# Rack power distribution unit, one rack unit high, with load meter and surge suppression

**Who needs it, and why**
- Server-room staff feed a whole rack from one 120 V, 20 A branch circuit.
- They need to see how much of it is used while they add equipment, and to know that the equipment is protected from surges.

**Volume**
- 10,000 a year.

**It must fit**
- EIA-310 19 inch rack: units 44.45 mm apart, panel 482.6 mm wide, holes 465.1 by 31.75 mm apart, opening 450 mm between the posts. Either long face may point forward.
- Building socket NEMA L5-20R, up to 4 m away.
- At the rear: at least ten NEMA 5-20R outlets, all usable at once with plugs 27 mm wide.
- At the front: two NEMA 5-15R outlets in the NEMA WD 6 duplex layout (faces 38.9 mm apart, screws 83.3 mm).
- The rack's bonding wire, with an M5 ring.

**Targets**
- 16 A continuous, in room air up to 40 °C, without a fan.
- At most 150 mm deep over everything but cord and plugs.
- At most 2.6 kg without the cord.
- At least 3,000 J of surge capacity, shared over line, neutral and earth. When it is used up, the load keeps running.
- The front shows the load in whole amperes, whether the protection works, and whether the building's wiring is faulty.
- An overload cuts the power. It is restored by hand, without tools. Nothing outside can be knocked to switch the load off.

**Handling and safety**
- Plugs are pushed in with up to 100 N and pulled with up to 70 N. The cord stands a pull of 156 N.
- An outlet holds a plug with blades 1.40 mm thick against at least 13.3 N.
- A finger reaches nothing live.
- One person takes the unit out from the front with a screwdriver.

**Design reasoning**

All 16 A may go to one outlet, or along one half of a row of outlets, so every live contact and bar at the rear has to carry the full current alone. The mechanical loads are 100 N and 70 N at any outlet and 156 N at the cord. The tight space is the rack: 450 mm between the posts and 44.45 mm from unit to unit.

## Twelve plugs across the back

I make the body 444.5 mm wide. The ears lie outside it, and with their screws, washers and paint it measures 448.9 mm, so it still passes the posts.

Plugs 27 mm wide need some room for fingers, so the outlets stand 30.75 mm apart. Thirteen would take 396 mm over their faces and leave 48.5 mm. The cord bushing (23), the breaker's ring nut (15.5) and the bonding screw's washer (10) fill exactly that, with no gap anywhere. Twelve fit.

Bought outlets would need 33 crimped links to chain three poles along the row. I prefer my own outlets on three straight bars, with 36 solder joints. That settles how the faces lie. With the blade slots one above the other, all line contacts share one height and all neutral contacts another, 12.7 mm higher. Turned a quarter, both poles would lie at one height and their bars would have to cross. The earth contacts come between, where an earth bar in the same plane would touch the line bar. It therefore lies nearer the outlets, with 3.6 mm of air between the two planes.

One long moulding with twelve faces would save parts. But glass-filled nylon can easily move by 0.2 % through moulding and moisture, which is 0.34 mm at each end of the row, and a cut-out has only about 0.2 mm of play. So there are twelve small outlets, each snapped into its own 25.5 mm square hole.

## What goes behind what

The rear row reaches 31.8 mm into the case and the front pair 33.5 mm. The surge board is 64 mm deep and the wires need about 14.5 mm. In one line these make 144 mm, and with 16 mm of buttons and screw heads outside, 160 mm: too deep. So the surge board lies beside the front pair, not behind it, and the case is 114.3 mm deep. The meter board takes the other end.

The surge board carries twelve varistor modules of 320 J, not drawn here, which disconnect themselves without cutting the load, and the three lamps. The load wire passes through a 1000:1 current transformer, and a two-digit display shows the amperes. A 20 A thermal breaker has only a push-to-reset button, so a knock can't switch it off.

## Gripping a blade that may lie either way

The contacts are hard-rolled phosphor bronze, 0.91 mm thick: a folded box with leaves toward the face and a tail toward the bar. A line contact's two leaves rest 0.7 mm apart, and a 1.40 mm blade spreads them. I estimate 15 N a leaf, still to be tested.

A 5-20R neutral slot takes a blade lying flat or upright, so that contact has three leaves. Two side leaves grip the upright blade. The flat one is squeezed between their edges and a lower leaf, at an estimated 11 N. With friction at 0.27, a rear outlet holds 2 × 0.27 × (15 + 11) = 14 N.

Ledges in the nylon wells stop the contacts from following a plug out, and a welded back stops them from being pushed in. Body and back are PA6-GF30 V0. Three arms on the back catch behind the wall. They bend 0.8 mm over 17.5 mm on the way in, a strain of 1.5 × 1.6 × 0.8 / 17.5² = 0.6 %.

The bars are tinned copper, 6.35 × 1.21 mm. At a wire hole 4.5 mm² is left, so 16 A makes 3.5 A/mm². The live contacts' pins carry 3.9 A/mm².

The front pair shares one moulded body and back, held by a tinned steel strap that is also its earth bar. The two standard screws draw the strap to the wall.

## A thin case that takes the pulls

The chassis is floor, front, rear and ends in one piece of 1.21 mm steel. A cover closes the top and wraps the ends. In 1.5 mm sheet the two would weigh about 0.35 kg more and use up the mass allowance.

Thin sheet needs help at two places. If the rear wall stood only on its floor bend, a strip 40 mm wide at the cord would see 156 N × 19.5 mm / 9.8 mm³ = 310 MPa, which bends DC01. Two tabs therefore turn forward from the wall's ends and are screwed to the cover. At the front, a flange on the cover drops behind the wall and backs it against a plug's push. A hook on the front outlets reaches behind that flange and takes the pull.

Sixteen countersunk screws with toothed washers hold the ends and bond cover and ears to the chassis at countersinks kept free of paint. They form the same square front and rear, so the ears fit at either face.

## Making and assembling it

At 10,000 a year, dies pay for the sheet parts, and a brake folds chassis and cover. That asks for one thickness, one bend radius, reliefs at the corners and 0.3 mm between the two for paint and bend scatter. Contacts, ears and strap come from progressive dies. The outlets are moulded, with drafted wells and arms that need no slides. Bars are pierced and sheared, and the overlays and the insulating sheet are cut with steel rules. Breaker, cord, transformer, display, lamps and fasteners are bought.

Standoffs, earth stud and bonding nut are clinched in first. Bushing and cord, earth rings, bonding screw and breaker follow. The outlets snap in from outside, the case stands on its rear, and the bars drop onto the contacts' shoulders, earth bar first, to be soldered by iron. Then come the front pair, insulating sheet, boards, transformer, cover, ears and overlays.

## Check against the brief

- **Rack:** met. It is 43.64 mm high when painted, 448.9 mm wide behind the ears, and the slots are at the standard spacing. Either face can point forward.
- **Outlets, cord and bonding:** met, with twelve rear outlets at 30.75 mm, the WD 6 pair in front, a 4.57 m cord with an L5-20P plug, and an M5 screw.
- **Depth:** met, 130.5 mm from the front screw heads to the tripped breaker button.
- **Mass:** 2.3 kg by calculation, against 2.6 kg allowed. Most parts on the boards aren't drawn, so their weight has to be confirmed before this counts as met.
- **16 A at 40 °C:** to be tested. The current densities are modest, but the loss of about 8 W inside is an estimate. 306 vent holes give 15 cm², mostly above the surge board.
- **Surge:** 12 × 320 = 3,840 J by rating. How the modules are shared over line, neutral and earth isn't in the model yet, and has to be settled in the board's layout. The capacity, and the load running on afterwards, are to be tested.
- **Front display:** display and lamps are provided, but the circuits that drive them are still to be designed. Accuracy and fault detection are to be tested.
- **Overload:** reset by hand and no off switch, met. The trip itself is to be tested.
- **Plug and cord forces:** to be tested, above all the welds and the wall at the bushing.
- **Plug hold:** to be tested. 14 N against 13.3 N is a thin margin.
- **Finger:** met. Vents are 2.5 mm across and blade slots 2 mm wide, and the 5.3 mm earth holes lead only to earth.
- **Removal:** met, with four rack screws, after the plugs and the bonding wire are off.

The weakest spot is the root of the three-leaf contact's lower leaf. Only a 0.5 mm radius fits between the folds, and I estimate a local 580 MPa on the thickest blades, so it may set a little. That would eat into the 0.7 N to spare in plug hold, so it stays open: before release the leaf has to be reshaped for less stress at its root, or the outlet shown to hold 13.3 N on thin blades after the thickest have been in. Soldering the bars by hand is slow, and I accept that in exchange for a row without crimped links.

design.py (build123d, millimetres) builds the pieces and their assembly, and ends with product, the parts list, where each made piece names the folder of its shop programs. Its other words: bodies: what moves as one, the first standing still; joins: how the copies of a body hold; joints: a tree, each at 0 in the pose drawn; holds_by: the pair that keeps a setting, or hand, or load; stops: copies that meet at the end of a range; cables: drawn only; order: each copy with the way it comes from, and how far; show: about six seconds of the product at work; stands: false if it is held, hung or bolted down; mounted: what a wall, door or bench holds; yearly: how many are made in a year; spec: the ratings, loads, sizes and flows of such a product; tools: tool points with their payload. Part 1 of 2:

FILE: design.py
"""1U metered rack PDU with surge suppression: 120 V, 16 A, two outlets in front and twelve behind."""
from math import radians, sin

from build123d import *


# Case; x = 0 is its middle, y = 0 its front
WIDTH, DEPTH, HEIGHT = 444.5, 114.3, 43.5
SHEET, BEND_R, CORNER_R = 1.21, 1, 0.6
MID = HEIGHT / 2
PAINT, COAT_ROOM = 0.07, 0.3  # a coat of powder; room for two coats and the bends' scatter between chassis and cover
WALL_TOP = HEIGHT - SHEET - 2 * PAINT
END_X = WIDTH / 2 - SHEET - COAT_ROOM  # outside of the chassis's end walls
CORNER_GAP = 0.6
WALL_X = END_X - CORNER_GAP
WALL_FOOT = 3.5  # above it the front wall hides the cover's ends
LIP = 9  # stiffens the rear wall
FLANGE_X, FLANGE_Y, FLANGE_H = 217, SHEET + COAT_ROOM, 8  # the cover's flange backs the front wall
FLANGE_RELIEF, FLANGE_ROOT = 1.5, 4.4  # width and end of its bend reliefs
END_TOP, END_FRONT, END_REAR, RELIEF_W, RELIEF_D = 40, 10, 88, 2.5, 2.3  # end walls and their bend reliefs
TIE_L, TIE_H = 24, 34  # tabs that tie the rear wall to the cover against the cord's pull
END_SCREW_Y, END_SCREW_PITCH = 27, 22  # one square of screws at the front and one at the rear, so the ears reverse
END_SCREWS = [(y + i * END_SCREW_PITCH / 2, MID + j * END_SCREW_PITCH / 2)
              for y in (END_SCREW_Y, DEPTH - END_SCREW_Y) for i in (-1, 1) for j in (-1, 1)]
M3, M3_CLEAR, M3_SUNK_HEAD, M3_SUNK_H, COLLAR_H = 3, 3.5, 5.5, 0.9, 1.1
COVER_HOLE, SUNK_WASHER_D, SUNK_WASHER_H = 3.9, 6, 0.3  # toothed washers under the case screws bond cover and ears
VENT_D, VENT_X, VENT_PITCH, VENT_ROW_PITCH, VENT_ROWS = 2.5, 54, 5.6, 3.2, 12
VENT_COLUMNS = [*range(48), *range(51, 54)]  # in half pitches; a plain band parts the two fields
VENTS = [(VENT_X + i * VENT_PITCH / 2, DEPTH / 2 + (j - (VENT_ROWS - 1) / 2) * VENT_ROW_PITCH)
         for i in VENT_COLUMNS for j in range(VENT_ROWS) if (i + j) % 2]

# Ears: EIA-310 rack 19, 1U
RACK_PANEL, RACK_HOLES_X, RACK_HOLES_Z = 482.6, 465.1, 31.75
EAR_T, EAR_BEND_R, EAR_LEG, EAR_CORNER = 1.52, 0.8, 49, 1
EAR_W, SLOT_X = (RACK_PANEL - WIDTH) / 2, (RACK_HOLES_X - WIDTH) / 2
SLOT_L, SLOT_W = 9.8, 7.5
KEYHOLE_W, KEYHOLE_H = 5.2, 12.2
KEYHOLE_X = SLOT_X + (SLOT_L - KEYHOLE_W) / 2

# Outlet faces: NEMA 5-15R and 5-20R. Seen from outside, earth lies left and neutral on top; z = 0 is the back of the face
POLE, EARTH_OFFSET = 6.35, 11.9
BLADE_SLOT, LINE_SLOT, NEUTRAL_SLOT, TEE_SLOT, EARTH_HOLE = 2, 7, 8.8, 6.3, 5.3
FACE_T, LEAD_IN, FACE_R = 3, 0.5, 0.6
WELL_DEPTH, WELL_WALL, WELL_R, DRAFT = 19, 1, 0.3, 0.5  # each contact stands in a well of its own
# A well is a seat for the contact's box, then channels up to the face, each left, right, bottom, top; the ledges between hold the box
BLADE_WELL = [(-5.75, 5.75, -3.45, 3.45), (-4.1, 4.1, -3.45, 3.45), (-4.7, 4.7, -1.4, 1.4)]
TEE_WELL = [(-5.75, 5.75, -3.45, 6.5), (-4.1, 4.1, -3.45, 0), (-5.75, 5.75, -1.4, 6.5)]
EARTH_WELL = [(-3.1, 5.1, -3.65, 3.65), (-3.1, 2.9, -4.3, 4.3)]
BACK_T, TAIL_SLOT, TAIL_PLAY, END_PLAY, KEY_L, KEY_H, KEY_PLAY = 2, 1.2, 0.3, 0.1, 6, 1, 0.15
BACK_Z = -WELL_DEPTH - BACK_T

# Rear outlets
OUTLETS, OUTLET_X, OUTLET_PITCH = 12, 143.4, 30.75
OUTLET_W, OUTLET_H, OUTLET_R = 27, 27.4, 1
OUTLET_SLOTS = (5.6, -1.5)  # midway between the blade slots
CUTOUT, CUTOUT_PLAY, RIB_H = 25.5, 0.2, 2.5
ARMS = [(0, OUTLET_SLOTS[1], 3.3), (90, 6.3, 9), (-90, -6.3, 9)]  # side, offset and width of three snap arms
ARM_T, ARM_CATCH, ARM_RAMP, ARM_NOSE = 1.6, 0.8, 0.12, 0.9  # the catch slopes to wedge on a thicker coat; the nose stays in the cut-out
ARM_ROOT, ARM_TIP, ARM_Z = CUTOUT / 2 - CUTOUT_PLAY, CUTOUT / 2 + ARM_CATCH, -SHEET - 2 * PAINT - 0.05
OUTLET_XS = [OUTLET_X - i * OUTLET_PITCH for i in range(OUTLETS)]

# Front duplex outlet, to the NEMA WD 6 sizes
DUPLEX_X, DUPLEX_Z, DUPLEX_PITCH, DUPLEX_SCREWS = -40, 22.8, 38.9, 83.3
DUPLEX_D, DUPLEX_FLATS, DUPLEX_PLAY, DUPLEX_CORNER, DUPLEX_R = 34, 28.6, 0.4, 2, 1.2
DISH_OVER, DISH_H, DISH_DEEP = 3, 6.6, 1  # dishes lead the blades to their slots
DUPLEX_SLOTS = [(s * DUPLEX_PITCH / 2 + 3.2, 0) for s in (-1, 1)]
SHOULDER_L, SHOULDER_LOW, SHOULDER_TOP, SHOULDER_T, SHOULDER_LAP = 69, -18.2, 12, SHEET + 2 * COAT_ROOM, 1.5
HOOK_W, HOOK_T, HOOK_H = 8, 2, 5  # reaches behind the cover's flange, which then takes a plug's pull
DUPLEX_BACK_L, DUPLEX_BACK_H = 66, 21
STRAP_T, STRAP_W, STRAP_SPAN, STRAP_L = 1.52, 11, 70.8, 95
STRAP_COLLAR_H, STRAP_COLLAR_ROOM, POCKET_L, POCKET_D = 1.3, 6.2, 10, 1  # for the earth screw; pockets behind the soldered tails
NO_6, NO_6_PITCH, NO_6_CLEAR = 3.5, 0.794, 4  # 6-32 UNC

# Contacts, of hard-rolled strip: on the thinnest NEMA blade (1.40) a leaf presses with 15 N, in the T slot with 11 N
STRIP = 0.91
FOLD_R, LEAF_R = 2 * STRIP, 3 * STRIP  # the box is folded across the strip's rolling direction, the leaves are bent along it
BOX_FRONT, TEE_FRONT = -13, -15  # the folded box that carries the leaves
BLADE_BOX, EARTH_BOX = (-5, 4.7), (-2.9, 4.05)  # its open heel and the inside of its fold
LEAF_ROOT, LEAF_THROAT, LEAF_TIP = 2, -3.5, -0.6
BLADE_LEAF, EARTH_LEAF = (2.35, 0.1, 1.65), (2.55, 2.04, 2.8)  # half gap at root, throat (before rounding) and tip
TEE_LEAF, CROSS_LEAF = (BLADE_LEAF[0], 0.22, 1.65), (BLADE_BOX[1], -0.3, 1.65)  # likewise
BLADE_SPAN, EARTH_SPAN = (-3.8, 1.6, 1.2), (EARTH_BOX[0], 1.5, 0.6)  # a leaf's two edges and the radius at its root
TEE_SPAN, CROSS_SPAN, CROSS_LEAD = (-2.3, 2.3, 0.5), (0.7, 6, 1.1), 1.4  # likewise, and the lead-in for a flat blade
BLADE_TAIL, EARTH_TAIL = BLADE_LEAF[0] + STRIP / 2, EARTH_LEAF[0] + STRIP / 2
BLADE_TAIL_W, EARTH_TAIL_W = (2 * (fold - FOLD_R) for _, fold in (BLADE_BOX, EARTH_BOX))
PIN_STEP, PIN_OUT, PIN_TAPER, PIN_PLAY = 0.6, 1.8, 0.6, 0.5  # a tail steps down to a tapered pin, and the bar sits on the step
STRAP_SLOTS = [(x - EARTH_OFFSET, (STRAP_T - TAIL_SLOT) / 2 - EARTH_TAIL) for x, _ in DUPLEX_SLOTS]  # the tail is soldered to the outer side

# Bus bars; each fits either way round
BAR_T, BAR_W, BAR_GAP, BAR_END, WIRE_HOLE = 1.21, 6.35, 3.6, 6, 2.6
BAR_LIFT = 3  # keeps the iron's heat off the nylon
EARTH_BAR_Z = BACK_Z - BAR_LIFT
LIVE_BAR_Z = EARTH_BAR_Z - BAR_T - BAR_GAP
BAR_SLOTS = [(i - (OUTLETS - 1) / 2) * OUTLET_PITCH for i in range(OUTLETS)]
EARTH_WIRE_X = BAR_SLOTS[-1] + 7  # beyond the ends of the live bars
BUS_BAR = (BAR_SLOTS, BLADE_TAIL_W, [x + OUTLET_PITCH / 2 for x in BAR_SLOTS[:-1]])  # slots, their tails' width, wire holes
EARTH_BAR = (BAR_SLOTS, EARTH_TAIL_W, [-EARTH_WIRE_X, EARTH_WIRE_X])
DUPLEX_BAR = ([-DUPLEX_PITCH / 2, DUPLEX_PITCH / 2], BLADE_TAIL_W, [0])

# Meter and lamps
FILM = 0.25
METER_X, WINDOW_W, WINDOW_H = -133.6, 19.5, 14.8
METER_FILM_W, METER_FILM_H, METER_FILM_Z = 36, 37, 21
DISPLAY_W, DISPLAY_H, DISPLAY_T, DISPLAY_PLAY = 20.2, 16, 7.8, 0.4
DISPLAY_Y, SOCKET_T = 8, 6  # the display stands in a right-angle socket
DIGIT_W, DIGIT_H, DIGIT_PITCH, DIGIT_SLANT, SEGMENT_W, SEGMENT_DEEP = 5.4, 9.6, 9.4, 8, 0.9, 0.6
READING = ("abged", "abcdef")
LAMP_X, LAMP_Z, LAMP_PITCH, LAMP_D, LAMP_HOLE = 176.6, 22.8, 13.6, 3, 3.4
LAMP_XS = [LAMP_X + i * LAMP_PITCH for i in (-1, 0, 1)]
STATUS_FILM_W, STATUS_FILM_H, FILM_R = 39, 9.6, 0.5
LAMP_POST, LAMP_Y, LAMP_WALL_HOLE = 4.6, 7.5, 4

# Cord entry, breaker and earth
CORD_X, CORD_D, BUSH_HEAD, BUSH_HEAD_T = 206, 11, 23, 6
BUSH_HOLE, BUSH_FLATS, BUSH_TAIL, BUSH_CATCH = 19, 16.8, 11, 0.5
BREAKER_X, NECK_D, NECK_L, RING_NUT_D, RING_NUT_T, BUTTON_D, BUTTON_OUT = 182.2, 11, 9, 15.5, 3.5, 6.5, 2
BREAKER_W, BREAKER_H, BREAKER_L, NECK_FLAT, NECK_PLAY, TRIP = 14, 29, 30, 4.7, 0.25, 4
TAB_W, TAB_T, TAB_L, TAB_Z = 6.35, 0.8, 9, 9  # quick-connect tabs
FLAG_W, FLAG_T, FLAG_L, FLAG_REACH, DIMPLE_D, DIMPLE_H = 7.6, 2.4, 10, 11.5, 1.8, 0.3  # their receptacles
SLEEVE_T, SLEEVE_MOUTH = 0.6, 4  # nylon covers the receptacles and the wires' ends
EARTH_X, GROUND_SCREW_Z, STUD_Z = 170, MID + 11, MID - 11
M4, M5, STUD_L, STUD_HEAD, STUD_HEAD_T = 4, 5, 15, 7, 0.6
CLINCH_HOLE, NUT_T, WASHER_T = 6.4, 3.2, 0.5
RING_D, RING_T, RING_REACH, BARREL_D, BARREL_L, RING_ANGLES = 8, 0.8, 9, 5, 9, (90, 135, 175, 215)
PLUG_D, PLUG_L, PLUG_TAIL, PLUG_AT = 35, 38, 24, (0, 150)
PLUG_CIRCLE, PLUG_BLADE_W, PLUG_BLADE_T, PLUG_BLADE_L = 22.2, 8, 1.6, 19  # NEMA L5-20P

# Boards and current transformer
BOARD_T, BOARD_R, BOARD_HOLE, STANDOFF_D, STANDOFF_L = 1.6, 1, 3.2, 4.2, 8
SURGE_X, SURGE_Y, SURGE_L, SURGE_W = 14, 4, 198, 64
SURGE_HOLES = [(x, y) for x in (5, 140, SURGE_L - 5) for y in (5, SURGE_W - 5)]
INLET, OUTFEED, TERMINAL_PITCH, TERMINAL_REACH, TERMINAL_Z = (170, 40), (10, 43), 9.52, 8, 7  # screw terminals and their mouths
INSULATOR_T, INSULATOR_OVER, INSULATOR_HOLE = 0.5, 1.5, 4.6
METER_Y, METER_LEFT, METER_RIGHT, METER_W = 21, -48, 80, 34  # the meter board seen from the rear, about the display
METER_HOLES = [(x, s * (METER_W / 2 - 4)) for x in (METER_LEFT + 4, METER_RIGHT - 4) for s in (-1, 1)]
METER_PADS = {"L": (67, -11), "N": (67, 11), "CT1": (-38, -12), "CT2": (-33, -12)}
CT_X, CT_Y, CT_D, CT_T, CT_BORE, CT_FEET, CT_FOOT_L = -10, 58, 24, 11, 9, 33, 41
CT_Z = STANDOFF_L + BOARD_T + CT_D / 2
STANDOFFS = [*[(SURGE_X + x, SURGE_Y + y) for x, y in SURGE_HOLES], *[(CT_X, CT_Y + s * CT_FEET / 2) for s in (-1, 1)],
             *[(METER_X - x, METER_Y - y) for x, y in METER_HOLES]]

UP, DOWN = (Align.CENTER, Align.CENTER, Align.MIN), (Align.CENTER, Align.CENTER, Align.MAX)

# Middle lines of the bent sections
CHASSIS_SECTION = [(SHEET / 2, HEIGHT), (SHEET / 2, SHEET / 2), (DEPTH - SHEET / 2, SHEET / 2),
                   (DEPTH - SHEET / 2, WALL_TOP - SHEET / 2), (DEPTH - LIP, WALL_TOP - SHEET / 2)]
END_SECTION = [(s * (END_X - SHEET / 2), z) for s, z in ((-1, END_TOP), (-1, SHEET / 2), (1, SHEET / 2), (1, END_TOP))]
TIE_SECTION = [(s * (END_X - SHEET / 2), DEPTH - y) for s, y in ((-1, TIE_L), (-1, SHEET / 2), (1, SHEET / 2), (1, TIE_L))]
COVER_SECTION = [(s * (WIDTH - SHEET) / 2, z) for s, z in ((-1, 0), (-1, HEIGHT - SHEET / 2), (1, HEIGHT - SHEET / 2), (1, 0))]
FLANGE_SECTION = [(FLANGE_Y + SHEET / 2, HEIGHT - FLANGE_H), (FLANGE_Y + SHEET / 2, HEIGHT - SHEET / 2), (FLANGE_Y + FLANGE_H, HEIGHT - SHEET / 2)]
EAR_SECTION = [(EAR_T / 2, EAR_LEG), (EAR_T / 2, EAR_T / 2), (EAR_W, EAR_T / 2)]
STRAP_HALF = [(STRAP_SPAN / 2, BACK_Z - STRAP_T / 2), (STRAP_SPAN / 2, -STRAP_T / 2), (STRAP_L / 2, -STRAP_T / 2)]
STRAP_SECTION = [(-x, z) for x, z in reversed(STRAP_HALF)] + STRAP_HALF
TEE_SECTION = [(s * (BLADE_BOX[1] + STRIP / 2), y) for s, y in ((-1, CROSS_SPAN[1]), (-1, -BLADE_TAIL), (1, -BLADE_TAIL), (1, CROSS_SPAN[1]))]


def box_section(heel, fold, tail):
    return [(heel, -tail), (fold + STRIP / 2, -tail), (fold + STRIP / 2, tail), (heel, tail)]


def leaf_section(gaps, front, side):
    root, throat, tip = (side * (gap + STRIP / 2) for gap in gaps)
    return [(root, front), (root, front + LEAF_ROOT), (throat, LEAF_THROAT), (tip, LEAF_TIP)]


def bent(points, thickness, radius):
    """Section of a bent sheet, from its middle line and inside radius."""
    with BuildSketch() as section:
        with BuildLine():
            FilletPolyline(*points, radius=radius + thickness / 2)
        trace(line_width=thickness)
    return section.sketch


def flatted(diameter, left, right):
    """A circle with flats at x = -left and x = right."""
    with BuildSketch() as shape:
        Circle(diameter / 2)
        with Locations(((right - left) / 2, 0)):
            Rectangle(left + right, 2 * diameter, mode=Mode.INTERSECT)
    return shape.sketch


def duplex_face(grow=0):
    return flatted(DUPLEX_D + 2 * grow, DUPLEX_FLATS / 2 + grow, DUPLEX_FLATS / 2 + grow)


def make_chassis():
    with BuildPart() as chassis:
        with BuildSketch(Plane.YZ):
            add(bent(CHASSIS_SECTION, SHEET, BEND_R))
        extrude(amount=WIDTH / 2, both=True)
        with GridLocations(WIDTH, 0, 2, 1):
            Box(WIDTH - 2 * WALL_X, 2 * END_FRONT, WALL_FOOT, align=UP, mode=Mode.SUBTRACT)
        with Locations(*[(s * END_X, END_FRONT - RELIEF_W + DEPTH / 2) for s in (-1, 1)]):
            Box(2 * RELIEF_D, DEPTH, HEIGHT, align=UP, mode=Mode.SUBTRACT)
        with BuildSketch(Plane.XZ.offset(-END_FRONT)):
            add(bent(END_SECTION, SHEET, BEND_R))
        extrude(amount=END_FRONT - END_REAR)
        with BuildSketch(Plane.XY.offset(MID)):
            add(bent(TIE_SECTION, SHEET, BEND_R))
        extrude(amount=TIE_H / 2, both=True)
        corners = chassis.edges().filter_by(lambda edge: abs(edge.length - SHEET) < 0.01 and edge.center().Z > SHEET + BEND_R)
        fillet(corners.filter_by_position(Axis.Y, 0, DEPTH - SHEET), CORNER_R)
        for side in (-1, 1):  # tapped collars
            with BuildSketch(Plane.YZ.offset(side * (END_X - SHEET))):
                with Locations(*END_SCREWS):
                    Circle((M3 + SHEET) / 2)
            extrude(amount=-side * COLLAR_H)
        with BuildSketch(Plane.YZ):
            with Locations(*END_SCREWS):
                Circle(M3 / 2)
        extrude(amount=END_X, both=True, mode=Mode.SUBTRACT)
        with BuildSketch():  # floor
            with Locations(*STANDOFFS):
                Circle(STANDOFF_D / 2)
        extrude(amount=SHEET, mode=Mode.SUBTRACT)
        with BuildSketch(Plane.XZ):  # front wall
            with Locations((DUPLEX_X, DUPLEX_Z)):
                with GridLocations(DUPLEX_PITCH, 0, 2, 1):
                    add(duplex_face(DUPLEX_PLAY))
                with GridLocations(DUPLEX_SCREWS, 0, 2, 1):
                    Circle(NO_6_CLEAR / 2)
            with Locations((METER_X, MID)):
                Rectangle(DISPLAY_W + 2 * DISPLAY_PLAY, DISPLAY_H + 2 * DISPLAY_PLAY)
            with Locations(*[(x, LAMP_Z) for x in LAMP_XS]):
                Circle(LAMP_WALL_HOLE / 2)
        extrude(amount=-SHEET, mode=Mode.SUBTRACT)
        with BuildSketch(Plane.XZ.offset(-DEPTH)):  # rear wall
            with Locations(*[(x, MID) for x in OUTLET_XS]):
                Rectangle(CUTOUT, CUTOUT)
            with Locations((CORD_X, MID)):
                add(flatted(BUSH_HOLE, BUSH_FLATS / 2, BUSH_FLATS / 2))
            with Locations((BREAKER_X, MID)):
                add(flatted(NECK_D + 2 * NECK_PLAY, NECK_D, NECK_FLAT + NECK_PLAY))
            with Locations((EARTH_X, GROUND_SCREW_Z)):
                Circle(CLINCH_HOLE / 2)
            with Locations((EARTH_X, STUD_Z)):
                Circle(M4 / 2)
        extrude(amount=SHEET, mode=Mode.SUBTRACT)
    return chassis.part


def make_cover():
    with BuildPart() as cover:
        with BuildSketch(Plane.XZ.offset(-FLANGE_Y)):
            add(bent(COVER_SECTION, SHEET, BEND_R))
        extrude(amount=FLANGE_Y - DEPTH)
        fillet(cover.edges().filter_by(Axis.X).group_by(Axis.Z)[0], CORNER_R)
        Box(2 * (FLANGE_X + FLANGE_RELIEF), 2 * FLANGE_ROOT, HEIGHT, align=UP, mode=Mode.SUBTRACT)
        with BuildSketch(Plane.YZ):
            add(bent(FLANGE_SECTION, SHEET, BEND_R))
        extrude(amount=FLANGE_X, both=True)
        for side in (-1, 1):
            with Locations(*[Plane((side * WIDTH / 2, y, z), z_dir=(side, 0, 0)) for y, z in END_SCREWS]):
                CounterSinkHole(COVER_HOLE / 2, M3_SUNK_HEAD / 2, SHEET, 90)
        with BuildSketch(Plane.XY.offset(HEIGHT)):
            with Locations(*VENTS):
                Circle(VENT_D / 2)
        extrude(amount=-SHEET, mode=Mode.SUBTRACT)
    return cover.part


def make_ear():
    with BuildPart() as ear:
        with BuildSketch():
            add(bent(EAR_SECTION, EAR_T, EAR_BEND_R))
        extrude(amount=MID, both=True)
        fillet(ear.edges().filter_by(Axis.Y).group_by(Axis.X)[-1] + ear.edges().filter_by(Axis.X).group_by(Axis.Y)[-1], EAR_CORNER)
        with BuildSketch(Plane.XZ):
            with Locations((SLOT_X, -RACK_HOLES_Z / 2), (SLOT_X, RACK_HOLES_Z / 2)):
                SlotOverall(SLOT_L, SLOT_W)
            with Locations((SLOT_X, 0)):
                SlotOverall(SLOT_L, KEYHOLE_W)
            with Locations((KEYHOLE_X, 0)):
                SlotOverall(KEYHOLE_H, KEYHOLE_W, rotation=90)
        extrude(amount=-EAR_T, mode=Mode.SUBTRACT)
        with Locations(*[Plane((EAR_T, y, z - MID), z_dir=(1, 0, 0)) for y, z in END_SCREWS[:4]]):
            CounterSinkHole(M3_CLEAR / 2, M3_SUNK_HEAD / 2, EAR_T, 90)
    return ear.part


def slots(tee):
    """The three openings of a NEMA 5 face, about the point between its blade slots."""
    with BuildSketch() as openings:
        with Locations((0, -POLE)):
            Rectangle(LINE_SLOT, BLADE_SLOT)
        with Locations((0, POLE)):
            Rectangle(NEUTRAL_SLOT, BLADE_SLOT)
            if tee:
                Rectangle(BLADE_SLOT, TEE_SLOT, align=(Align.CENTER, Align.MIN))
        with Locations((-EARTH_OFFSET, 0)):
            Circle(EARTH_HOLE / 2)
            Rectangle(EARTH_HOLE / 2, EARTH_HOLE, align=(Align.MAX, Align.CENTER))
    return openings.sketch


def drafted(sides, grow, depth, angle):
    """A block that stands on the back plate and reaches toward the face."""
    left, right, bottom, top = sides
    with BuildPart() as block:
        with Locations(((left + right) / 2, (bottom + top) / 2, -WELL_DEPTH)):
            Box(right - left + 2 * grow, top - bottom + 2 * grow, depth, align=UP)
        draft(block.faces().filter_by(Axis.Z, reverse=True), Plane.XY.offset(-WELL_DEPTH), angle)
        fillet(block.edges().group_by(Axis.Z)[1], WELL_R + grow)
    return block.part

def wells(centres, tee):
    """Three open tubes behind each face."""
    neutral = (TEE_WELL, TEE_FRONT) if tee else (BLADE_WELL, BOX_FRONT)
    poles = [(0, -POLE, BLADE_WELL, BOX_FRONT), (0, POLE, *neutral), (-EARTH_OFFSET, 0, EARTH_WELL, BOX_FRONT)]
    with BuildPart() as tubes:
        for x, y, well, _ in poles:
            with Locations(*[(u + x, v + y) for u, v in centres]):
                add(drafted([most(side) for most, side in zip((min, max, min, max), zip(*well))], WELL_WALL, WELL_DEPTH, -DRAFT))
        for x, y, (seat, *channels), front in poles:
            with Locations(*[(u + x, v + y) for u, v in centres]):
                add(drafted(seat, 0, WELL_DEPTH + front + END_PLAY, DRAFT), mode=Mode.SUBTRACT)
                for channel in channels:
                    add(drafted(channel, 0, WELL_DEPTH, DRAFT), mode=Mode.SUBTRACT)
    return tubes.part


def make_outlet_body():
    with BuildPart() as body:
        with BuildSketch():
            RectangleRounded(OUTLET_W, OUTLET_H, OUTLET_R)
        extrude(amount=FACE_T, taper=2 * DRAFT)
        fillet(body.faces().sort_by(Axis.Z)[-1].edges(), FACE_R)
        with BuildSketch():
            with Locations(OUTLET_SLOTS):
                add(slots(tee=True))
        extrude(amount=FACE_T, mode=Mode.SUBTRACT)
        chamfer([e for w in body.faces().sort_by(Axis.Z)[-1].inner_wires() for e in w.edges()], LEAD_IN)
        with BuildSketch():  # this rib and the wells centre it in the cut-out
            with Locations((WELL_WALL / 2 - ARM_ROOT, 0)):
                Rectangle(WELL_WALL, 2 * ARM_ROOT)
        extrude(amount=-RIB_H, taper=DRAFT)
        add(wells([OUTLET_SLOTS], tee=True))
    return body.part


def make_duplex_body():
    with BuildPart() as body:
        with BuildSketch() as faces:
            with GridLocations(DUPLEX_PITCH, 0, 2, 1):
                add(duplex_face())
            fillet(faces.vertices(), DUPLEX_CORNER)
        extrude(amount=FACE_T, taper=2 * DRAFT)
        fillet(body.edges().group_by(Axis.Z)[-1], DUPLEX_R)
        with BuildSketch():
            with Locations(*DUPLEX_SLOTS):
                add(slots(tee=False))
        extrude(amount=FACE_T, mode=Mode.SUBTRACT)
        chamfer([e for f in body.faces().group_by(Axis.Z)[-1] for w in f.inner_wires() if abs(w.center(CenterOf.MASS).Y) < 1 for e in w.edges()], LEAD_IN)
        for x, _ in DUPLEX_SLOTS:
            for y, length in ((-POLE, LINE_SLOT), (POLE, NEUTRAL_SLOT)):
                for z, size in ((FACE_T - DISH_DEEP, (length, BLADE_SLOT)), (FACE_T, (length + 2 * DISH_OVER, DISH_H))):
                    with BuildSketch(Plane((x, y, z))):
                        Rectangle(*size)
                loft(ruled=True, mode=Mode.SUBTRACT)
        with BuildSketch():  # the shoulder bears on the inside of the wall
            with Locations((0, (SHOULDER_LOW + SHOULDER_TOP) / 2)):
                RectangleRounded(SHOULDER_L, SHOULDER_TOP - SHOULDER_LOW, SHOULDER_T)
            with GridLocations(DUPLEX_PITCH, 0, 2, 1):
                add(duplex_face(-SHOULDER_LAP), mode=Mode.SUBTRACT)
        extrude(amount=-SHOULDER_T)
        with Locations((0, SHOULDER_TOP, -SHOULDER_T)):
            Box(HOOK_W, 2 * HOOK_H, HOOK_T, align=DOWN)
        chamfer(body.edges().filter_by(Axis.X).filter_by_position(Axis.Z, -SHOULDER_T, -1).sort_by(Axis.Y)[-1], HOOK_T / 2)
        add(wells(DUPLEX_SLOTS, tee=False))
    return body.part


def back_plate(length, height, centres, neutral_tail):
    """Shuts the wells; a key between the blade wells locates it, and the tails pass through slots."""
    with BuildPart() as plate:
        with BuildSketch(Plane.XY.offset(BACK_Z)):
            RectangleRounded(length, height, OUTLET_R)
            for x, y, width in ((0, -POLE - BLADE_TAIL, BLADE_TAIL_W), (0, neutral_tail, BLADE_TAIL_W), (-EARTH_OFFSET, -EARTH_TAIL, EARTH_TAIL_W)):
                with Locations(*[(u + x, v + y) for u, v in centres]):
                    Rectangle(width + TAIL_PLAY, TAIL_SLOT, mode=Mode.SUBTRACT)
        extrude(amount=BACK_T)
        with BuildSketch(Plane.XY.offset(-WELL_DEPTH)):
            with Locations(*[(u + EARTH_WELL[0][1] + WELL_WALL + KEY_PLAY - EARTH_OFFSET, v) for u, v in centres]):
                Rectangle(KEY_L, 2 * (POLE - BLADE_WELL[0][3] - WELL_WALL - KEY_PLAY), align=(Align.MIN, Align.CENTER))
        extrude(amount=KEY_H, taper=4 * DRAFT)
    return plate.part


def snap_arm(width):
    """Springs out behind the coated wall."""
    edge, top = CUTOUT / 2, ARM_Z + ARM_NOSE
    with BuildPart() as arm:
        with BuildSketch(Plane.XZ):
            Polygon((ARM_ROOT - ARM_T, -WELL_DEPTH), (ARM_ROOT, -WELL_DEPTH), (ARM_TIP, ARM_Z - ARM_RAMP), (edge, ARM_Z),
                    (edge, top), (ARM_TIP - ARM_T, top), align=None)
        extrude(amount=width / 2, both=True)
        draft(arm.faces().filter_by(Axis.Y), Plane.XY.offset(-WELL_DEPTH), DRAFT)
    return arm.part


def make_outlet_back():
    with BuildPart() as back:
        add(back_plate(2 * ARM_ROOT, 2 * ARM_ROOT, [OUTLET_SLOTS], POLE - BLADE_TAIL))
        for side, offset, width in ARMS:
            with Locations(Rot(0, 0, side) * Pos(0, offset)):
                add(snap_arm(width))
    return back.part


def make_duplex_back():
    with BuildPart() as back:
        add(back_plate(DUPLEX_BACK_L, DUPLEX_BACK_H, DUPLEX_SLOTS, POLE + BLADE_TAIL))
        with BuildSketch(Plane.XY.offset(BACK_Z)):
            with Locations(*STRAP_SLOTS):
                SlotOverall(POCKET_L, STRAP_W / 2 + 1)
        extrude(amount=POCKET_D, mode=Mode.SUBTRACT)
        Hole(STRAP_COLLAR_ROOM / 2)
    return back.part


def tail_outline(width, seat):
    """Outline (x, z) of a tail, whose bar sits at the seat."""
    pin, end = width / 2 - PIN_STEP, seat - BAR_T - PIN_OUT
    half = [(width / 2, -WELL_DEPTH), (width / 2, seat), (pin, seat), (pin, end + 2 * PIN_TAPER), (pin - PIN_TAPER, end)]
    return [(-x, z) for x, z in half] + half[::-1]


def leaf_roots(part, front, axis, places):
    """Inside corners where the leaves' edges meet the box."""
    level = part.edges().filter_by_position(Axis.Z, front - 0.01, front + 0.01).filter_by(lambda edge: abs(edge.length - STRIP) < 0.01)
    return [edge for place in places for edge in level.filter_by_position(axis, place - 0.01, place + 0.01)]


def contact(section, front, gaps, span, tail, tee=False):
    """A folded box with spring leaves toward the face and a tail toward the bar."""
    left, right, root_r = span
    with BuildPart() as part:
        with BuildSketch(Plane.XY.offset(front)):
            add(bent(section, STRIP, FOLD_R))
        extrude(amount=-WELL_DEPTH - front)
        with BuildSketch(Plane.YZ.offset(left)):
            for side in (-1,) if tee else (-1, 1):
                add(bent(leaf_section(gaps, front, side), STRIP, LEAF_R))
        extrude(amount=right - left, dir=(1, 0, 0))
        fillet(leaf_roots(part, front, Axis.X, (left, right) if tee else (right,)), root_r)
        with BuildSketch(Plane.XZ.offset(gaps[0])):
            Polygon(*tail_outline(*tail), align=None)
        extrude(amount=STRIP, dir=(0, -1, 0))
    return part.part


BLADE_CONTACT = (box_section(*BLADE_BOX, BLADE_TAIL), BOX_FRONT, BLADE_LEAF, BLADE_SPAN, (BLADE_TAIL_W, LIVE_BAR_Z))
EARTH_CONTACT = (box_section(*EARTH_BOX, EARTH_TAIL), BOX_FRONT, EARTH_LEAF, EARTH_SPAN, (EARTH_TAIL_W, EARTH_BAR_Z))
TEE_CONTACT = (TEE_SECTION, TEE_FRONT, TEE_LEAF, TEE_SPAN, (BLADE_TAIL_W, LIVE_BAR_Z))


def make_blade_contact():
    return contact(*BLADE_CONTACT)


def make_earth_contact():
    return contact(*EARTH_CONTACT)


def make_tee_contact():
    """A cross blade goes between the side leaves; a flat blade between their edges and the lower leaf."""
    low, high, root_r = CROSS_SPAN
    with BuildPart() as tee:
        with BuildSketch(Plane.XZ.offset(-low)):
            for side in (-1, 1):
                add(bent(leaf_section(CROSS_LEAF, TEE_FRONT, side), STRIP, LEAF_R))
        extrude(amount=high - low, dir=(0, 1, 0))
        chamfer(tee.edges().group_by(Axis.Y)[0].filter_by(lambda edge: abs(edge.length - STRIP) < 0.01).group_by(Axis.Z)[-1], CROSS_LEAD)
        add(contact(*TEE_CONTACT, tee=True))
        fillet(leaf_roots(tee, TEE_FRONT, Axis.Y, (low,)), root_r)
    return tee.part


def bar_slot(tail_w):
    return tail_w - 2 * PIN_STEP + PIN_PLAY, TAIL_SLOT


def bar_length(slots, holes):
    return 2 * (max(slots + holes) + BAR_END)


def bus_bar(slots, tail_w, holes):
    with BuildPart() as bar:
        with BuildSketch():
            Rectangle(bar_length(slots, holes), BAR_W)
            with Locations(*[(x, 0) for x in slots]):
                Rectangle(*bar_slot(tail_w), mode=Mode.SUBTRACT)
            with Locations(*[(x, 0) for x in holes]):
                Circle(WIRE_HOLE / 2, mode=Mode.SUBTRACT)
        extrude(amount=-BAR_T)
    return bar.part


def make_bus_bar():
    return bus_bar(*BUS_BAR)


def make_earth_bar():
    return bus_bar(*EARTH_BAR)


def make_duplex_bar():
    return bus_bar(*DUPLEX_BAR)


def make_duplex_strap():
    """Holds the duplex to the wall, and is its earth bar."""
    with BuildPart() as strap:
        with BuildSketch(Plane.XZ):
            add(bent(STRAP_SECTION, STRAP_T, BEND_R))
        extrude(amount=STRAP_W / 2, both=True)
        fillet(strap.edges().filter_by(Axis.Z).group_by(Axis.Z)[-1], STRAP_T / 2)
        with Locations((-DUPLEX_SCREWS / 2, 0, -STRAP_T), (DUPLEX_SCREWS / 2, 0, -STRAP_T)):
            Cylinder((NO_6 + STRAP_T) / 2, COLLAR_H, align=DOWN)
            Hole(NO_6 / 2)
        with Locations((0, 0, BACK_Z)):
            Cylinder((M4 + STRAP_T) / 2, STRAP_COLLAR_H, align=UP)
            Hole(M4 / 2)
        with BuildSketch(Plane.XY.offset(BACK_Z)):
            with Locations(*STRAP_SLOTS):
                Rectangle(EARTH_TAIL_W + TAIL_PLAY, STRAP_T)
        extrude(amount=-STRAP_T, mode=Mode.SUBTRACT)
    return strap.part


def make_meter_overlay():
    with BuildPart() as overlay:
        with BuildSketch():
            with Locations((0, METER_FILM_Z - MID)):
                RectangleRounded(METER_FILM_W, METER_FILM_H, FILM_R)
            RectangleRounded(WINDOW_W, WINDOW_H, FILM_R, mode=Mode.SUBTRACT)  # cut out, and closed by the display's own dark face
        extrude(amount=FILM)
    return overlay.part


def make_status_overlay():
    with BuildPart() as overlay:
        with BuildSketch():
            RectangleRounded(STATUS_FILM_W, STATUS_FILM_H, FILM_R)
            with GridLocations(LAMP_PITCH, 0, len(LAMP_XS), 1):
                Circle(LAMP_HOLE / 2, mode=Mode.SUBTRACT)
        extrude(amount=FILM)
    return overlay.part


def plate(left, right, bottom, top, thickness, holes, hole_d):
    with BuildPart() as part:
        with BuildSketch():
            with Locations(((left + right) / 2, (bottom + top) / 2)):
                RectangleRounded(right - left, top - bottom, BOARD_R)
            with Locations(*holes):
                Circle(hole_d / 2, mode=Mode.SUBTRACT)
        extrude(amount=thickness)
    return part.part


def make_surge_board():
    return plate(0, SURGE_L, 0, SURGE_W, BOARD_T, SURGE_HOLES, BOARD_HOLE)


def make_meter_board():
    return plate(METER_LEFT, METER_RIGHT, -METER_W / 2, METER_W / 2, BOARD_T, METER_HOLES, BOARD_HOLE)


def make_insulator():
    over = INSULATOR_OVER
    return plate(-over, SURGE_L + over, -over, SURGE_W + over, INSULATOR_T, SURGE_HOLES, INSULATOR_HOLE)


# Bought parts

def segments(digits):
    places = {"a": (0, 2), "b": (1, 1), "c": (1, -1), "d": (0, -2), "e": (-1, -1), "f": (-1, 1), "g": (0, 0)}
    with BuildSketch() as bars:
        for side, digit in zip((-1, 1), digits):
            for i, j in map(places.get, digit):
                y = j * DIGIT_H / 4
                with Locations(((side * DIGIT_PITCH + i * DIGIT_W) / 2 + y * sin(radians(DIGIT_SLANT)), y)):
                    SlotOverall((DIGIT_H / 2 if i else DIGIT_W) - SEGMENT_W + 0.2, SEGMENT_W, rotation=i * i * (90 - DIGIT_SLANT))
    return bars.sketch


def make_display_light():
    with BuildPart() as light:
        with BuildSketch(Plane.XY.offset(DISPLAY_T - SEGMENT_DEEP)):
            Rectangle(DISPLAY_W - 2, DISPLAY_H - 2)
        extrude(amount=-SEGMENT_DEEP)
        with BuildSketch(Plane.XY.offset(DISPLAY_T)):
            add(segments(READING))
        extrude(amount=-SEGMENT_DEEP)
    return light.part


def make_display():
    with BuildPart() as display:
        Box(DISPLAY_W, DISPLAY_H, DISPLAY_T, align=UP)
        add(make_display_light(), mode=Mode.SUBTRACT)
        with Locations((0, DISPLAY_H / 2)):
            Box(DISPLAY_W, MID + DISPLAY_H / 2 - STANDOFF_L - BOARD_T, SOCKET_T, align=(Align.CENTER, Align.MAX, Align.MAX))
    return display.part


def make_lamp():
    """The LED sits at the foot of the post; a light pipe looks toward -y from its top, and keeps the mains from a finger."""
    height = LAMP_Z - STANDOFF_L - BOARD_T
    with BuildPart() as lamp:
        with BuildSketch(Plane.XZ):
            with Locations((0, height)):
                Circle(LAMP_D / 2)
        extrude(amount=LAMP_Y)
        fillet(lamp.edges().sort_by(Axis.Y)[0], LAMP_D / 2 - 0.1)
        Box(LAMP_POST, LAMP_POST, height + LAMP_POST / 2, align=UP)
    return lamp.part


def make_current_transformer():
    with BuildPart() as ring:
        with BuildSketch(Plane.YZ):
            with Locations((0, CT_Z - STANDOFF_L)):
                Circle(CT_D / 2)
                Rectangle(CT_D, CT_D / 2, align=(Align.CENTER, Align.MAX))
                Circle(CT_BORE / 2, mode=Mode.SUBTRACT)
            Rectangle(CT_FOOT_L, BOARD_T, align=(Align.CENTER, Align.MIN))
        extrude(amount=CT_T / 2, both=True)
        with GridLocations(0, CT_FEET, 1, 2):
            Hole(BOARD_HOLE / 2)
    return ring.part


def make_breaker_button():
    with BuildPart() as button:
        Cylinder(BUTTON_D / 2, NECK_L + BUTTON_OUT, align=UP)
        fillet(button.edges().sort_by(Axis.Z)[-1], FACE_R)
        Cylinder(BUTTON_D / 2 + 1, 1, align=DOWN)
    return button.part


def make_breaker():
    with BuildPart() as breaker:
        Box(BREAKER_W, BREAKER_H, BREAKER_L, align=DOWN)
        fillet(breaker.edges().filter_by(Axis.Z), 1.5)
        with BuildSketch():
            add(flatted(NECK_D, NECK_FLAT, NECK_D))
        extrude(amount=NECK_L)
        Cylinder(BUTTON_D / 2 + 0.1, NECK_L, align=UP, mode=Mode.SUBTRACT)
        with Locations((0, 0, -1)):  # the button's collar moves between two stops
            Cylinder(BUTTON_D / 2 + 1.1, TRIP + 1, align=UP, mode=Mode.SUBTRACT)
    return breaker.part


def make_breaker_tab():
    with BuildPart() as tab:
        Box(TAB_W, TAB_T, TAB_L, align=DOWN)
        chamfer(tab.edges().filter_by(Axis.Y).group_by(Axis.Z)[0], 1)
        with Locations(Plane.XZ * Pos(0, -TAB_L / 2)):
            Hole(DIMPLE_D / 2)
    return tab.part


def make_flag_terminal():
    with BuildPart() as flag:
        with BuildSketch(Plane.YZ):
            with Locations((0, -FLAG_REACH)):
                Rectangle(FLAG_T, FLAG_L, align=(Align.CENTER, Align.MIN))
                Circle(BARREL_D / 2)
                Circle(BARREL_D / 2 - RING_T, mode=Mode.SUBTRACT)
        extrude(amount=FLAG_W / 2, both=True)
        Box(TAB_W, TAB_T, TAB_L, align=DOWN, mode=Mode.SUBTRACT)
        with Locations(Plane.XZ.offset(TAB_T / 2) * Pos(0, -TAB_L / 2)):
            Cone(DIMPLE_D / 2 - DIMPLE_H, DIMPLE_D / 2, DIMPLE_H, align=DOWN)
    return flag.part


def make_flag_sleeve():
    with BuildPart() as sleeve:
        with BuildSketch(Plane.YZ.offset(FLAG_W / 2 + SLEEVE_T)):
            with Locations((0, -FLAG_REACH)):
                Rectangle(FLAG_T + 2 * SLEEVE_T, FLAG_REACH, align=(Align.CENTER, Align.MIN))
                Circle(BARREL_D / 2 + SLEEVE_T)
        extrude(amount=-FLAG_W - 2 * SLEEVE_T)
        with Locations(Plane.YZ.offset(-FLAG_W / 2) * Pos(0, -FLAG_REACH)):
            Cylinder(BARREL_D / 2 + SLEEVE_T, SLEEVE_MOUTH, align=DOWN)
            Cylinder(BARREL_D / 2 - SLEEVE_T, SLEEVE_MOUTH, align=DOWN, mode=Mode.SUBTRACT)
        with Locations((0, 0, -FLAG_REACH)):
            Cylinder(BARREL_D / 2, FLAG_W, rotation=(0, 90, 0), mode=Mode.SUBTRACT)
        Box(FLAG_W, FLAG_T, FLAG_REACH, align=DOWN, mode=Mode.SUBTRACT)
    return sleeve.part


def make_ring_nut():
    with BuildPart() as nut:
        Cylinder(RING_NUT_D / 2, RING_NUT_T, align=UP)
        chamfer(nut.edges().sort_by(Axis.Z)[-1], 0.6)
        with PolarLocations(RING_NUT_D / 2, 24):
            Cylinder(0.4, RING_NUT_T, align=UP, mode=Mode.SUBTRACT)
        Hole(NECK_D / 2)
    return nut.part


def make_bushing():
    # its jaw kinks and grips the cord; the bore is drawn straight
    neck = BUSH_HOLE / 2 - CUTOUT_PLAY
    with BuildPart() as bushing:
        Cylinder(neck, SHEET, align=DOWN)
        with Locations((0, 0, -SHEET)):
            Cone(neck - 1, BUSH_HOLE / 2 + BUSH_CATCH, BUSH_TAIL - SHEET, align=DOWN)
        Box(BUSH_FLATS - 2 * CUTOUT_PLAY, BUSH_HEAD, BUSH_TAIL, align=DOWN, mode=Mode.INTERSECT)
        Box(BUSH_HEAD, 1.5, BUSH_TAIL, align=DOWN, mode=Mode.SUBTRACT)  # the halves close on the cord
        Cylinder(BUSH_HEAD / 2, BUSH_HEAD_T, align=UP)
        fillet(bushing.edges().sort_by(Axis.Z)[-1], 2)
        Hole(CORD_D / 2)
    return bushing.part

def make_plug():
    with BuildPart() as plug:
        Cylinder(PLUG_D / 2, PLUG_L, align=DOWN)
        fillet(plug.edges().filter_by(GeomType.CIRCLE), 3)
        with Locations((0, 0, -PLUG_L)):
            Cone(CORD_D / 2 + 1.5, PLUG_D / 2 - 5, PLUG_TAIL, align=DOWN)
    return plug.part


def make_plug_blade():
    # the three are drawn alike, without the earth blade's keying tab
    with BuildPart() as blade:
        Cylinder((PLUG_CIRCLE + PLUG_BLADE_T) / 2, PLUG_BLADE_L, align=UP)
        Hole((PLUG_CIRCLE - PLUG_BLADE_T) / 2)
        Box(PLUG_CIRCLE, PLUG_BLADE_W, PLUG_BLADE_L, align=(Align.MIN, Align.CENTER, Align.MIN), mode=Mode.INTERSECT)
        with Locations((0, PLUG_BLADE_W / 2)):  # leaves the hook that locks it
            Box(2 * PLUG_CIRCLE, PLUG_BLADE_W / 2, PLUG_BLADE_L / 2, align=UP, mode=Mode.SUBTRACT)
    return blade.part


def cross_recess(size, top):
    with BuildPart() as recess:
        with Locations((0, 0, top)):
            for angle in (0, 90):
                Box(size, size / 4.5, size / 2, rotation=(0, 0, angle), align=DOWN)
            Cone(size / 8, size / 2, size / 2, align=DOWN, mode=Mode.INTERSECT)
    return recess.part


def make_pan_screw(d, length, head_d, head_h):
    with BuildPart() as screw:
        Cylinder(head_d / 2, head_h, align=UP)
        fillet(screw.edges().sort_by(Axis.Z)[-1], 0.6 * head_h)
        Cylinder(d / 2, length, align=DOWN)
        add(cross_recess(d, head_h), mode=Mode.SUBTRACT)
    return screw.part


def make_case_screw():
    with BuildPart() as screw:
        Cone(M3_SUNK_HEAD / 2 - M3_SUNK_H, M3_SUNK_HEAD / 2, M3_SUNK_H, align=DOWN)
        Cylinder(M3 / 2, 6, align=DOWN)
        add(cross_recess(M3, 0), mode=Mode.SUBTRACT)
    return screw.part


def make_sunk_washer():
    """DIN 6798 V; its teeth are left off"""
    inner, outer = (M3 + 0.2) / 2, SUNK_WASHER_D / 2
    with BuildPart() as washer:
        with BuildSketch(Plane.XZ):
            Polygon(*[(r, r - M3_SUNK_HEAD / 2 - drop) for r, drop in ((inner, SUNK_WASHER_H), (outer, SUNK_WASHER_H), (outer, 0), (inner, 0))], align=None)
        revolve(axis=Axis.Z)
    return washer.part


def make_standoff():
    with BuildPart() as standoff:
        Cylinder(STANDOFF_D / 2, STANDOFF_L, align=UP)
        Hole(M3 / 2)
    return standoff.part


def make_clinch_nut():
    with BuildPart() as nut:
        Cylinder(8.7 / 2, 2, align=UP)
        Cylinder(CLINCH_HOLE / 2, 0.9, align=DOWN)
        Hole(M5 / 2)
    return nut.part


def make_earth_stud():
    with BuildPart() as stud:
        Cylinder(STUD_HEAD / 2, STUD_HEAD_T, align=DOWN)
        Cylinder(M4 / 2, STUD_L, align=UP)
    return stud.part


def make_earth_nut():
    with BuildPart() as nut:
        with BuildSketch():
            RegularPolygon(7 / 2, 6, major_radius=False)
            Circle(M4 / 2, mode=Mode.SUBTRACT)
        extrude(amount=NUT_T)
    return nut.part


def make_toothed_washer(d):
    with BuildPart() as washer:
        with BuildSketch():
            Circle(d)
            with PolarLocations(d, 10):
                Rectangle(d / 3, d / 5, mode=Mode.SUBTRACT)
            Circle((d + 0.3) / 2, mode=Mode.SUBTRACT)
        extrude(amount=WASHER_T)
    return washer.part


def make_ring_terminal():
    with BuildPart() as terminal:
        with BuildSketch():
            Circle(RING_D / 2)
            SlotCenterPoint((RING_REACH / 2, 0), (RING_REACH, 0), BARREL_D + 0.2)
            Circle((M4 + 0.3) / 2, mode=Mode.SUBTRACT)
        extrude(amount=RING_T)
        with BuildSketch(Plane.XY.offset(RING_T)):
            with Locations((RING_REACH, 0)):
                Circle(BARREL_D / 2)
                Circle(BARREL_D / 2 - RING_T, mode=Mode.SUBTRACT)
        extrude(amount=BARREL_L)
    return terminal.part


# Places

def forward(x, y, z):
    """A frame whose z looks out of the front."""
    return Location(Plane((x, y, z), x_dir=(1, 0, 0), z_dir=(0, -1, 0)))


def rearward(x, y, z):
    """A frame whose z looks out of the rear."""
    return Location(Plane((x, y, z), x_dir=(-1, 0, 0), z_dir=(0, 1, 0)))


def end_screws(x, holes):
    return [Location(Plane((side * x, y, z), x_dir=(0, 1, 0), z_dir=(side, 0, 0))) for side in (-1, 1) for y, z in holes]


outlets = [rearward(x, DEPTH, MID) for x in OUTLET_XS]
duplex = forward(DUPLEX_X, SHEET, DUPLEX_Z)
rear_faces = [place * Pos(*OUTLET_SLOTS) for place in outlets]
front_faces = [duplex * Pos(*centre) for centre in DUPLEX_SLOTS]
row = rearward(sum(OUTLET_XS) / OUTLETS, DEPTH, MID) * Pos(*OUTLET_SLOTS)
earth_bar = row * Pos(-EARTH_OFFSET, -EARTH_TAIL, EARTH_BAR_Z)
line_bar, neutral_bar = (row * Pos(0, y - BLADE_TAIL, LIVE_BAR_Z) for y in (-POLE, POLE))
front_line_bar, front_neutral_bar = (front_faces[0] * Pos(DUPLEX_PITCH / 2, s * (POLE + BLADE_TAIL), LIVE_BAR_Z) for s in (-1, 1))
strap_ring = duplex * Pos(0, 0, BACK_Z - STRAP_T) * Rot(0, 180, 0)
case_screws = end_screws(WIDTH / 2 + SUNK_WASHER_H, END_SCREWS[4:]) + end_screws(WIDTH / 2 + EAR_T + SUNK_WASHER_H, END_SCREWS[:4])
breaker = rearward(BREAKER_X, DEPTH - SHEET, MID)
breaker_tabs = [breaker * Pos(0, s * TAB_Z, -BREAKER_L) for s in (-1, 1)]
stud = forward(EARTH_X, DEPTH - SHEET, STUD_Z)
RING_ZS = [WASHER_T + i * RING_T + (NUT_T if i else 0) for i in range(len(RING_ANGLES))]  # the cord's ring lies under a nut of its own
rings = [stud * Pos(0, 0, z) * Rot(0, 0, angle) for z, angle in zip(RING_ZS, RING_ANGLES)]
surge_board = Pos(SURGE_X, SURGE_Y, STANDOFF_L)
meter_board = Pos(METER_X, METER_Y, STANDOFF_L) * Rot(0, 0, 180)
display = forward(METER_X, DISPLAY_Y, MID)
lamps = [Pos(x, LAMP_Y, STANDOFF_L + BOARD_T) for x in LAMP_XS]
plug = Pos(*PLUG_AT, PLUG_D / 2) * Rot(0, -90, 0)

if __name__ == "__main__":
    ear, body, back, bar, link = make_ear(), make_outlet_body(), make_outlet_back(), make_bus_bar(), make_duplex_bar()
    blade, tee, earth, lamp = make_blade_contact(), make_tee_contact(), make_earth_contact(), make_lamp()
    standoff, case_screw, board_screw = make_standoff(), make_case_screw(), make_pan_screw(M3, 6, 5.6, 2.4)
    duplex_screw, washer, nut, ring = make_pan_screw(NO_6, 6.4, 6.8, 2.4), make_toothed_washer(M4), make_earth_nut(), make_ring_terminal()
    tab, flag, sleeve, plug_blade, sunk_washer = make_breaker_tab(), make_flag_terminal(), make_flag_sleeve(), make_plug_blade(), make_sunk_washer()
    assembly = Compound(children=[
        Location() * make_chassis(),  # Chassis-1
        Location() * make_cover(),  # Cover-1
        *[Pos(s * WIDTH / 2, 0, MID) * Rot(0, 90 - s * 90, 0) * ear for s in (-1, 1)],  # Ear
        *[place * case_screw for place in case_screws],  # Case screw
        *[place * sunk_washer for place in case_screws],  # Case washer
        *[place * body for place in outlets],  # Outlet body
        *[place * back for place in outlets],  # Outlet back
        *[face * Pos(0, POLE) * tee for face in rear_faces],  # Tee contact
        *[face * Pos(0, -POLE) * blade for face in rear_faces + front_faces],  # Blade contact
        *[face * Pos(0, POLE) * Rot(0, 0, 180) * blade for face in front_faces],  # Blade contact
        *[face * Pos(-EARTH_OFFSET, 0) * earth for face in rear_faces + front_faces],  # Earth contact
        earth_bar * make_earth_bar(),  # Earth bar-1
        *[place * bar for place in (line_bar, neutral_bar)],  # Bus bar
        duplex * make_duplex_body(),  # Duplex body-1
        duplex * make_duplex_back(),  # Duplex back-1
        duplex * make_duplex_strap(),  # Duplex strap-1
        *[place * link for place in (front_line_bar, front_neutral_bar)],  # Duplex bar
        *[duplex * Pos(s * DUPLEX_SCREWS / 2, 0, SHEET) * duplex_screw for s in (-1, 1)],  # Duplex screw
        *[Pos(x, y) * standoff for x, y in STANDOFFS],  # Standoff
        *[Pos(x, y, STANDOFF_L + BOARD_T) * board_screw for x, y in STANDOFFS],  # Board screw
        Pos(SURGE_X, SURGE_Y, SHEET) * make_insulator(),  # Insulator-1
        surge_board * make_surge_board(),  # Surge board-1
        *[place * lamp for place in lamps[::2]],  # Green lamp
        lamps[1] * lamp,  # Red lamp-1
        meter_board * make_meter_board(),  # Meter board-1
        display * make_display(),  # Display-1
        display * make_display_light(),  # Display light-1
        Pos(CT_X, CT_Y, STANDOFF_L) * make_current_transformer(),  # Current transformer-1
        forward(METER_X, 0, MID) * make_meter_overlay(),  # Meter overlay-1
        forward(LAMP_X, 0, LAMP_Z) * make_status_overlay(),  # Status overlay-1
        breaker * make_breaker(),  # Breaker-1
        breaker * make_breaker_button(),  # Breaker button-1
        *[place * tab for place in breaker_tabs],  # Breaker terminal
        *[place * flag for place in breaker_tabs],  # Flag terminal
        *[place * sleeve for place in breaker_tabs],  # Flag sleeve
        breaker * Pos(0, 0, SHEET) * make_ring_nut(),  # Breaker nut-1
        stud * Pos(0, 0, -SHEET) * make_earth_stud(),  # Earth stud-1
        *[place * washer for place in (stud, rings[-1] * Pos(0, 0, RING_T), strap_ring * Pos(0, 0, RING_T))],  # Toothed washer
        *[place * ring for place in (*rings, strap_ring)],  # Ring terminal
        *[stud * Pos(0, 0, z + RING_T) * nut for z in (RING_ZS[0], RING_ZS[-1] + WASHER_T)],  # Earth nut
        strap_ring * Pos(0, 0, RING_T + WASHER_T) * make_pan_screw(M4, 6, 8, 3.1),  # Strap screw-1
        forward(EARTH_X, DEPTH - SHEET, GROUND_SCREW_Z) * make_clinch_nut(),  # Clinch nut-1
        rearward(EARTH_X, DEPTH, GROUND_SCREW_Z) * make_toothed_washer(M5),  # Ground washer-1
        rearward(EARTH_X, DEPTH + WASHER_T, GROUND_SCREW_Z) * make_pan_screw(M5, 8, 9.5, 3.7),  # Ground screw-1
        rearward(CORD_X, DEPTH, MID) * make_bushing(),  # Strain relief bushing-1
        plug * make_plug(),  # Plug-1
        *[plug * Rot(0, 0, 120 * i) * plug_blade for i in range(3)],  # Plug blade
    ])

LEFT, RIGHT, FRONT, REAR, BELOW, ABOVE = (-1, 0, 0), (1, 0, 0), (0, -1, 0), (0, 1, 0), (0, 0, -1), (0, 0, 1)
BLACK, WHITE, GREEN = "black plastic", "white plastic", "green plastic"
CORE_D, LEAD_D = 3.6, 2  # 12 AWG and 20 AWG
RUN_Y = SURGE_Y + SURGE_W  # the wires run between the surge board and the bars


def at(place, x=0, y=0, z=0):
    return tuple(round(v, 2) for v in (place * Pos(x, y, z)).position)


def wire(d, finish, *points):
    return {"d": d, "finish": finish, "through": [["case", point, way] for point, way in points]}


def terminal(block, way, pole):
    """The mouth of a pole of a screw terminal, counted from its middle toward the rear."""
    return at(surge_board, block[0] + way[0] * TERMINAL_REACH, block[1] + pole * TERMINAL_PITCH, BOARD_T + TERMINAL_Z)


def meter_pad(name):
    return at(meter_board, *METER_PADS[name], BOARD_T)


def bar_hole(bar, index):
    """A wire hole of a bus bar, counted from its middle toward the left of the case."""
    return at(bar, index * OUTLET_PITCH, 0, -BAR_T)


def core_start(x, z):
    return (CORD_X + x, DEPTH - BUSH_TAIL, MID + z)


def copies(name, first, last=None):
    return [f"{name}-{i}" for i in range(first, (last or first) + 1)]


def put(names, way, travel):
    return {"put": names, "from": way, "travel": travel}


def lower(names, *moves):
    """Lowered into the open case, then pushed to its place."""
    return {"put": names, "path": [*moves, (0, 0, 50)]}


def made(folder, material, finish):
    return {"folder": folder, "material": material, "finish": finish}


def bought(name, material, finish, grams, **more):
    return {"bought": name, "material": material, "finish": finish, "grams": grams, **more}


def thread(male, d, pitch, start, end):
    return {"male": male, "d": d, "pitch": pitch, "from": start, "to": end}


barrels = [at(place, RING_REACH, 0, RING_T + BARREL_L) for place in (*rings, strap_ring)]
flags = [at(place, -FLAG_W / 2, 0, -FLAG_REACH) for place in breaker_tabs]
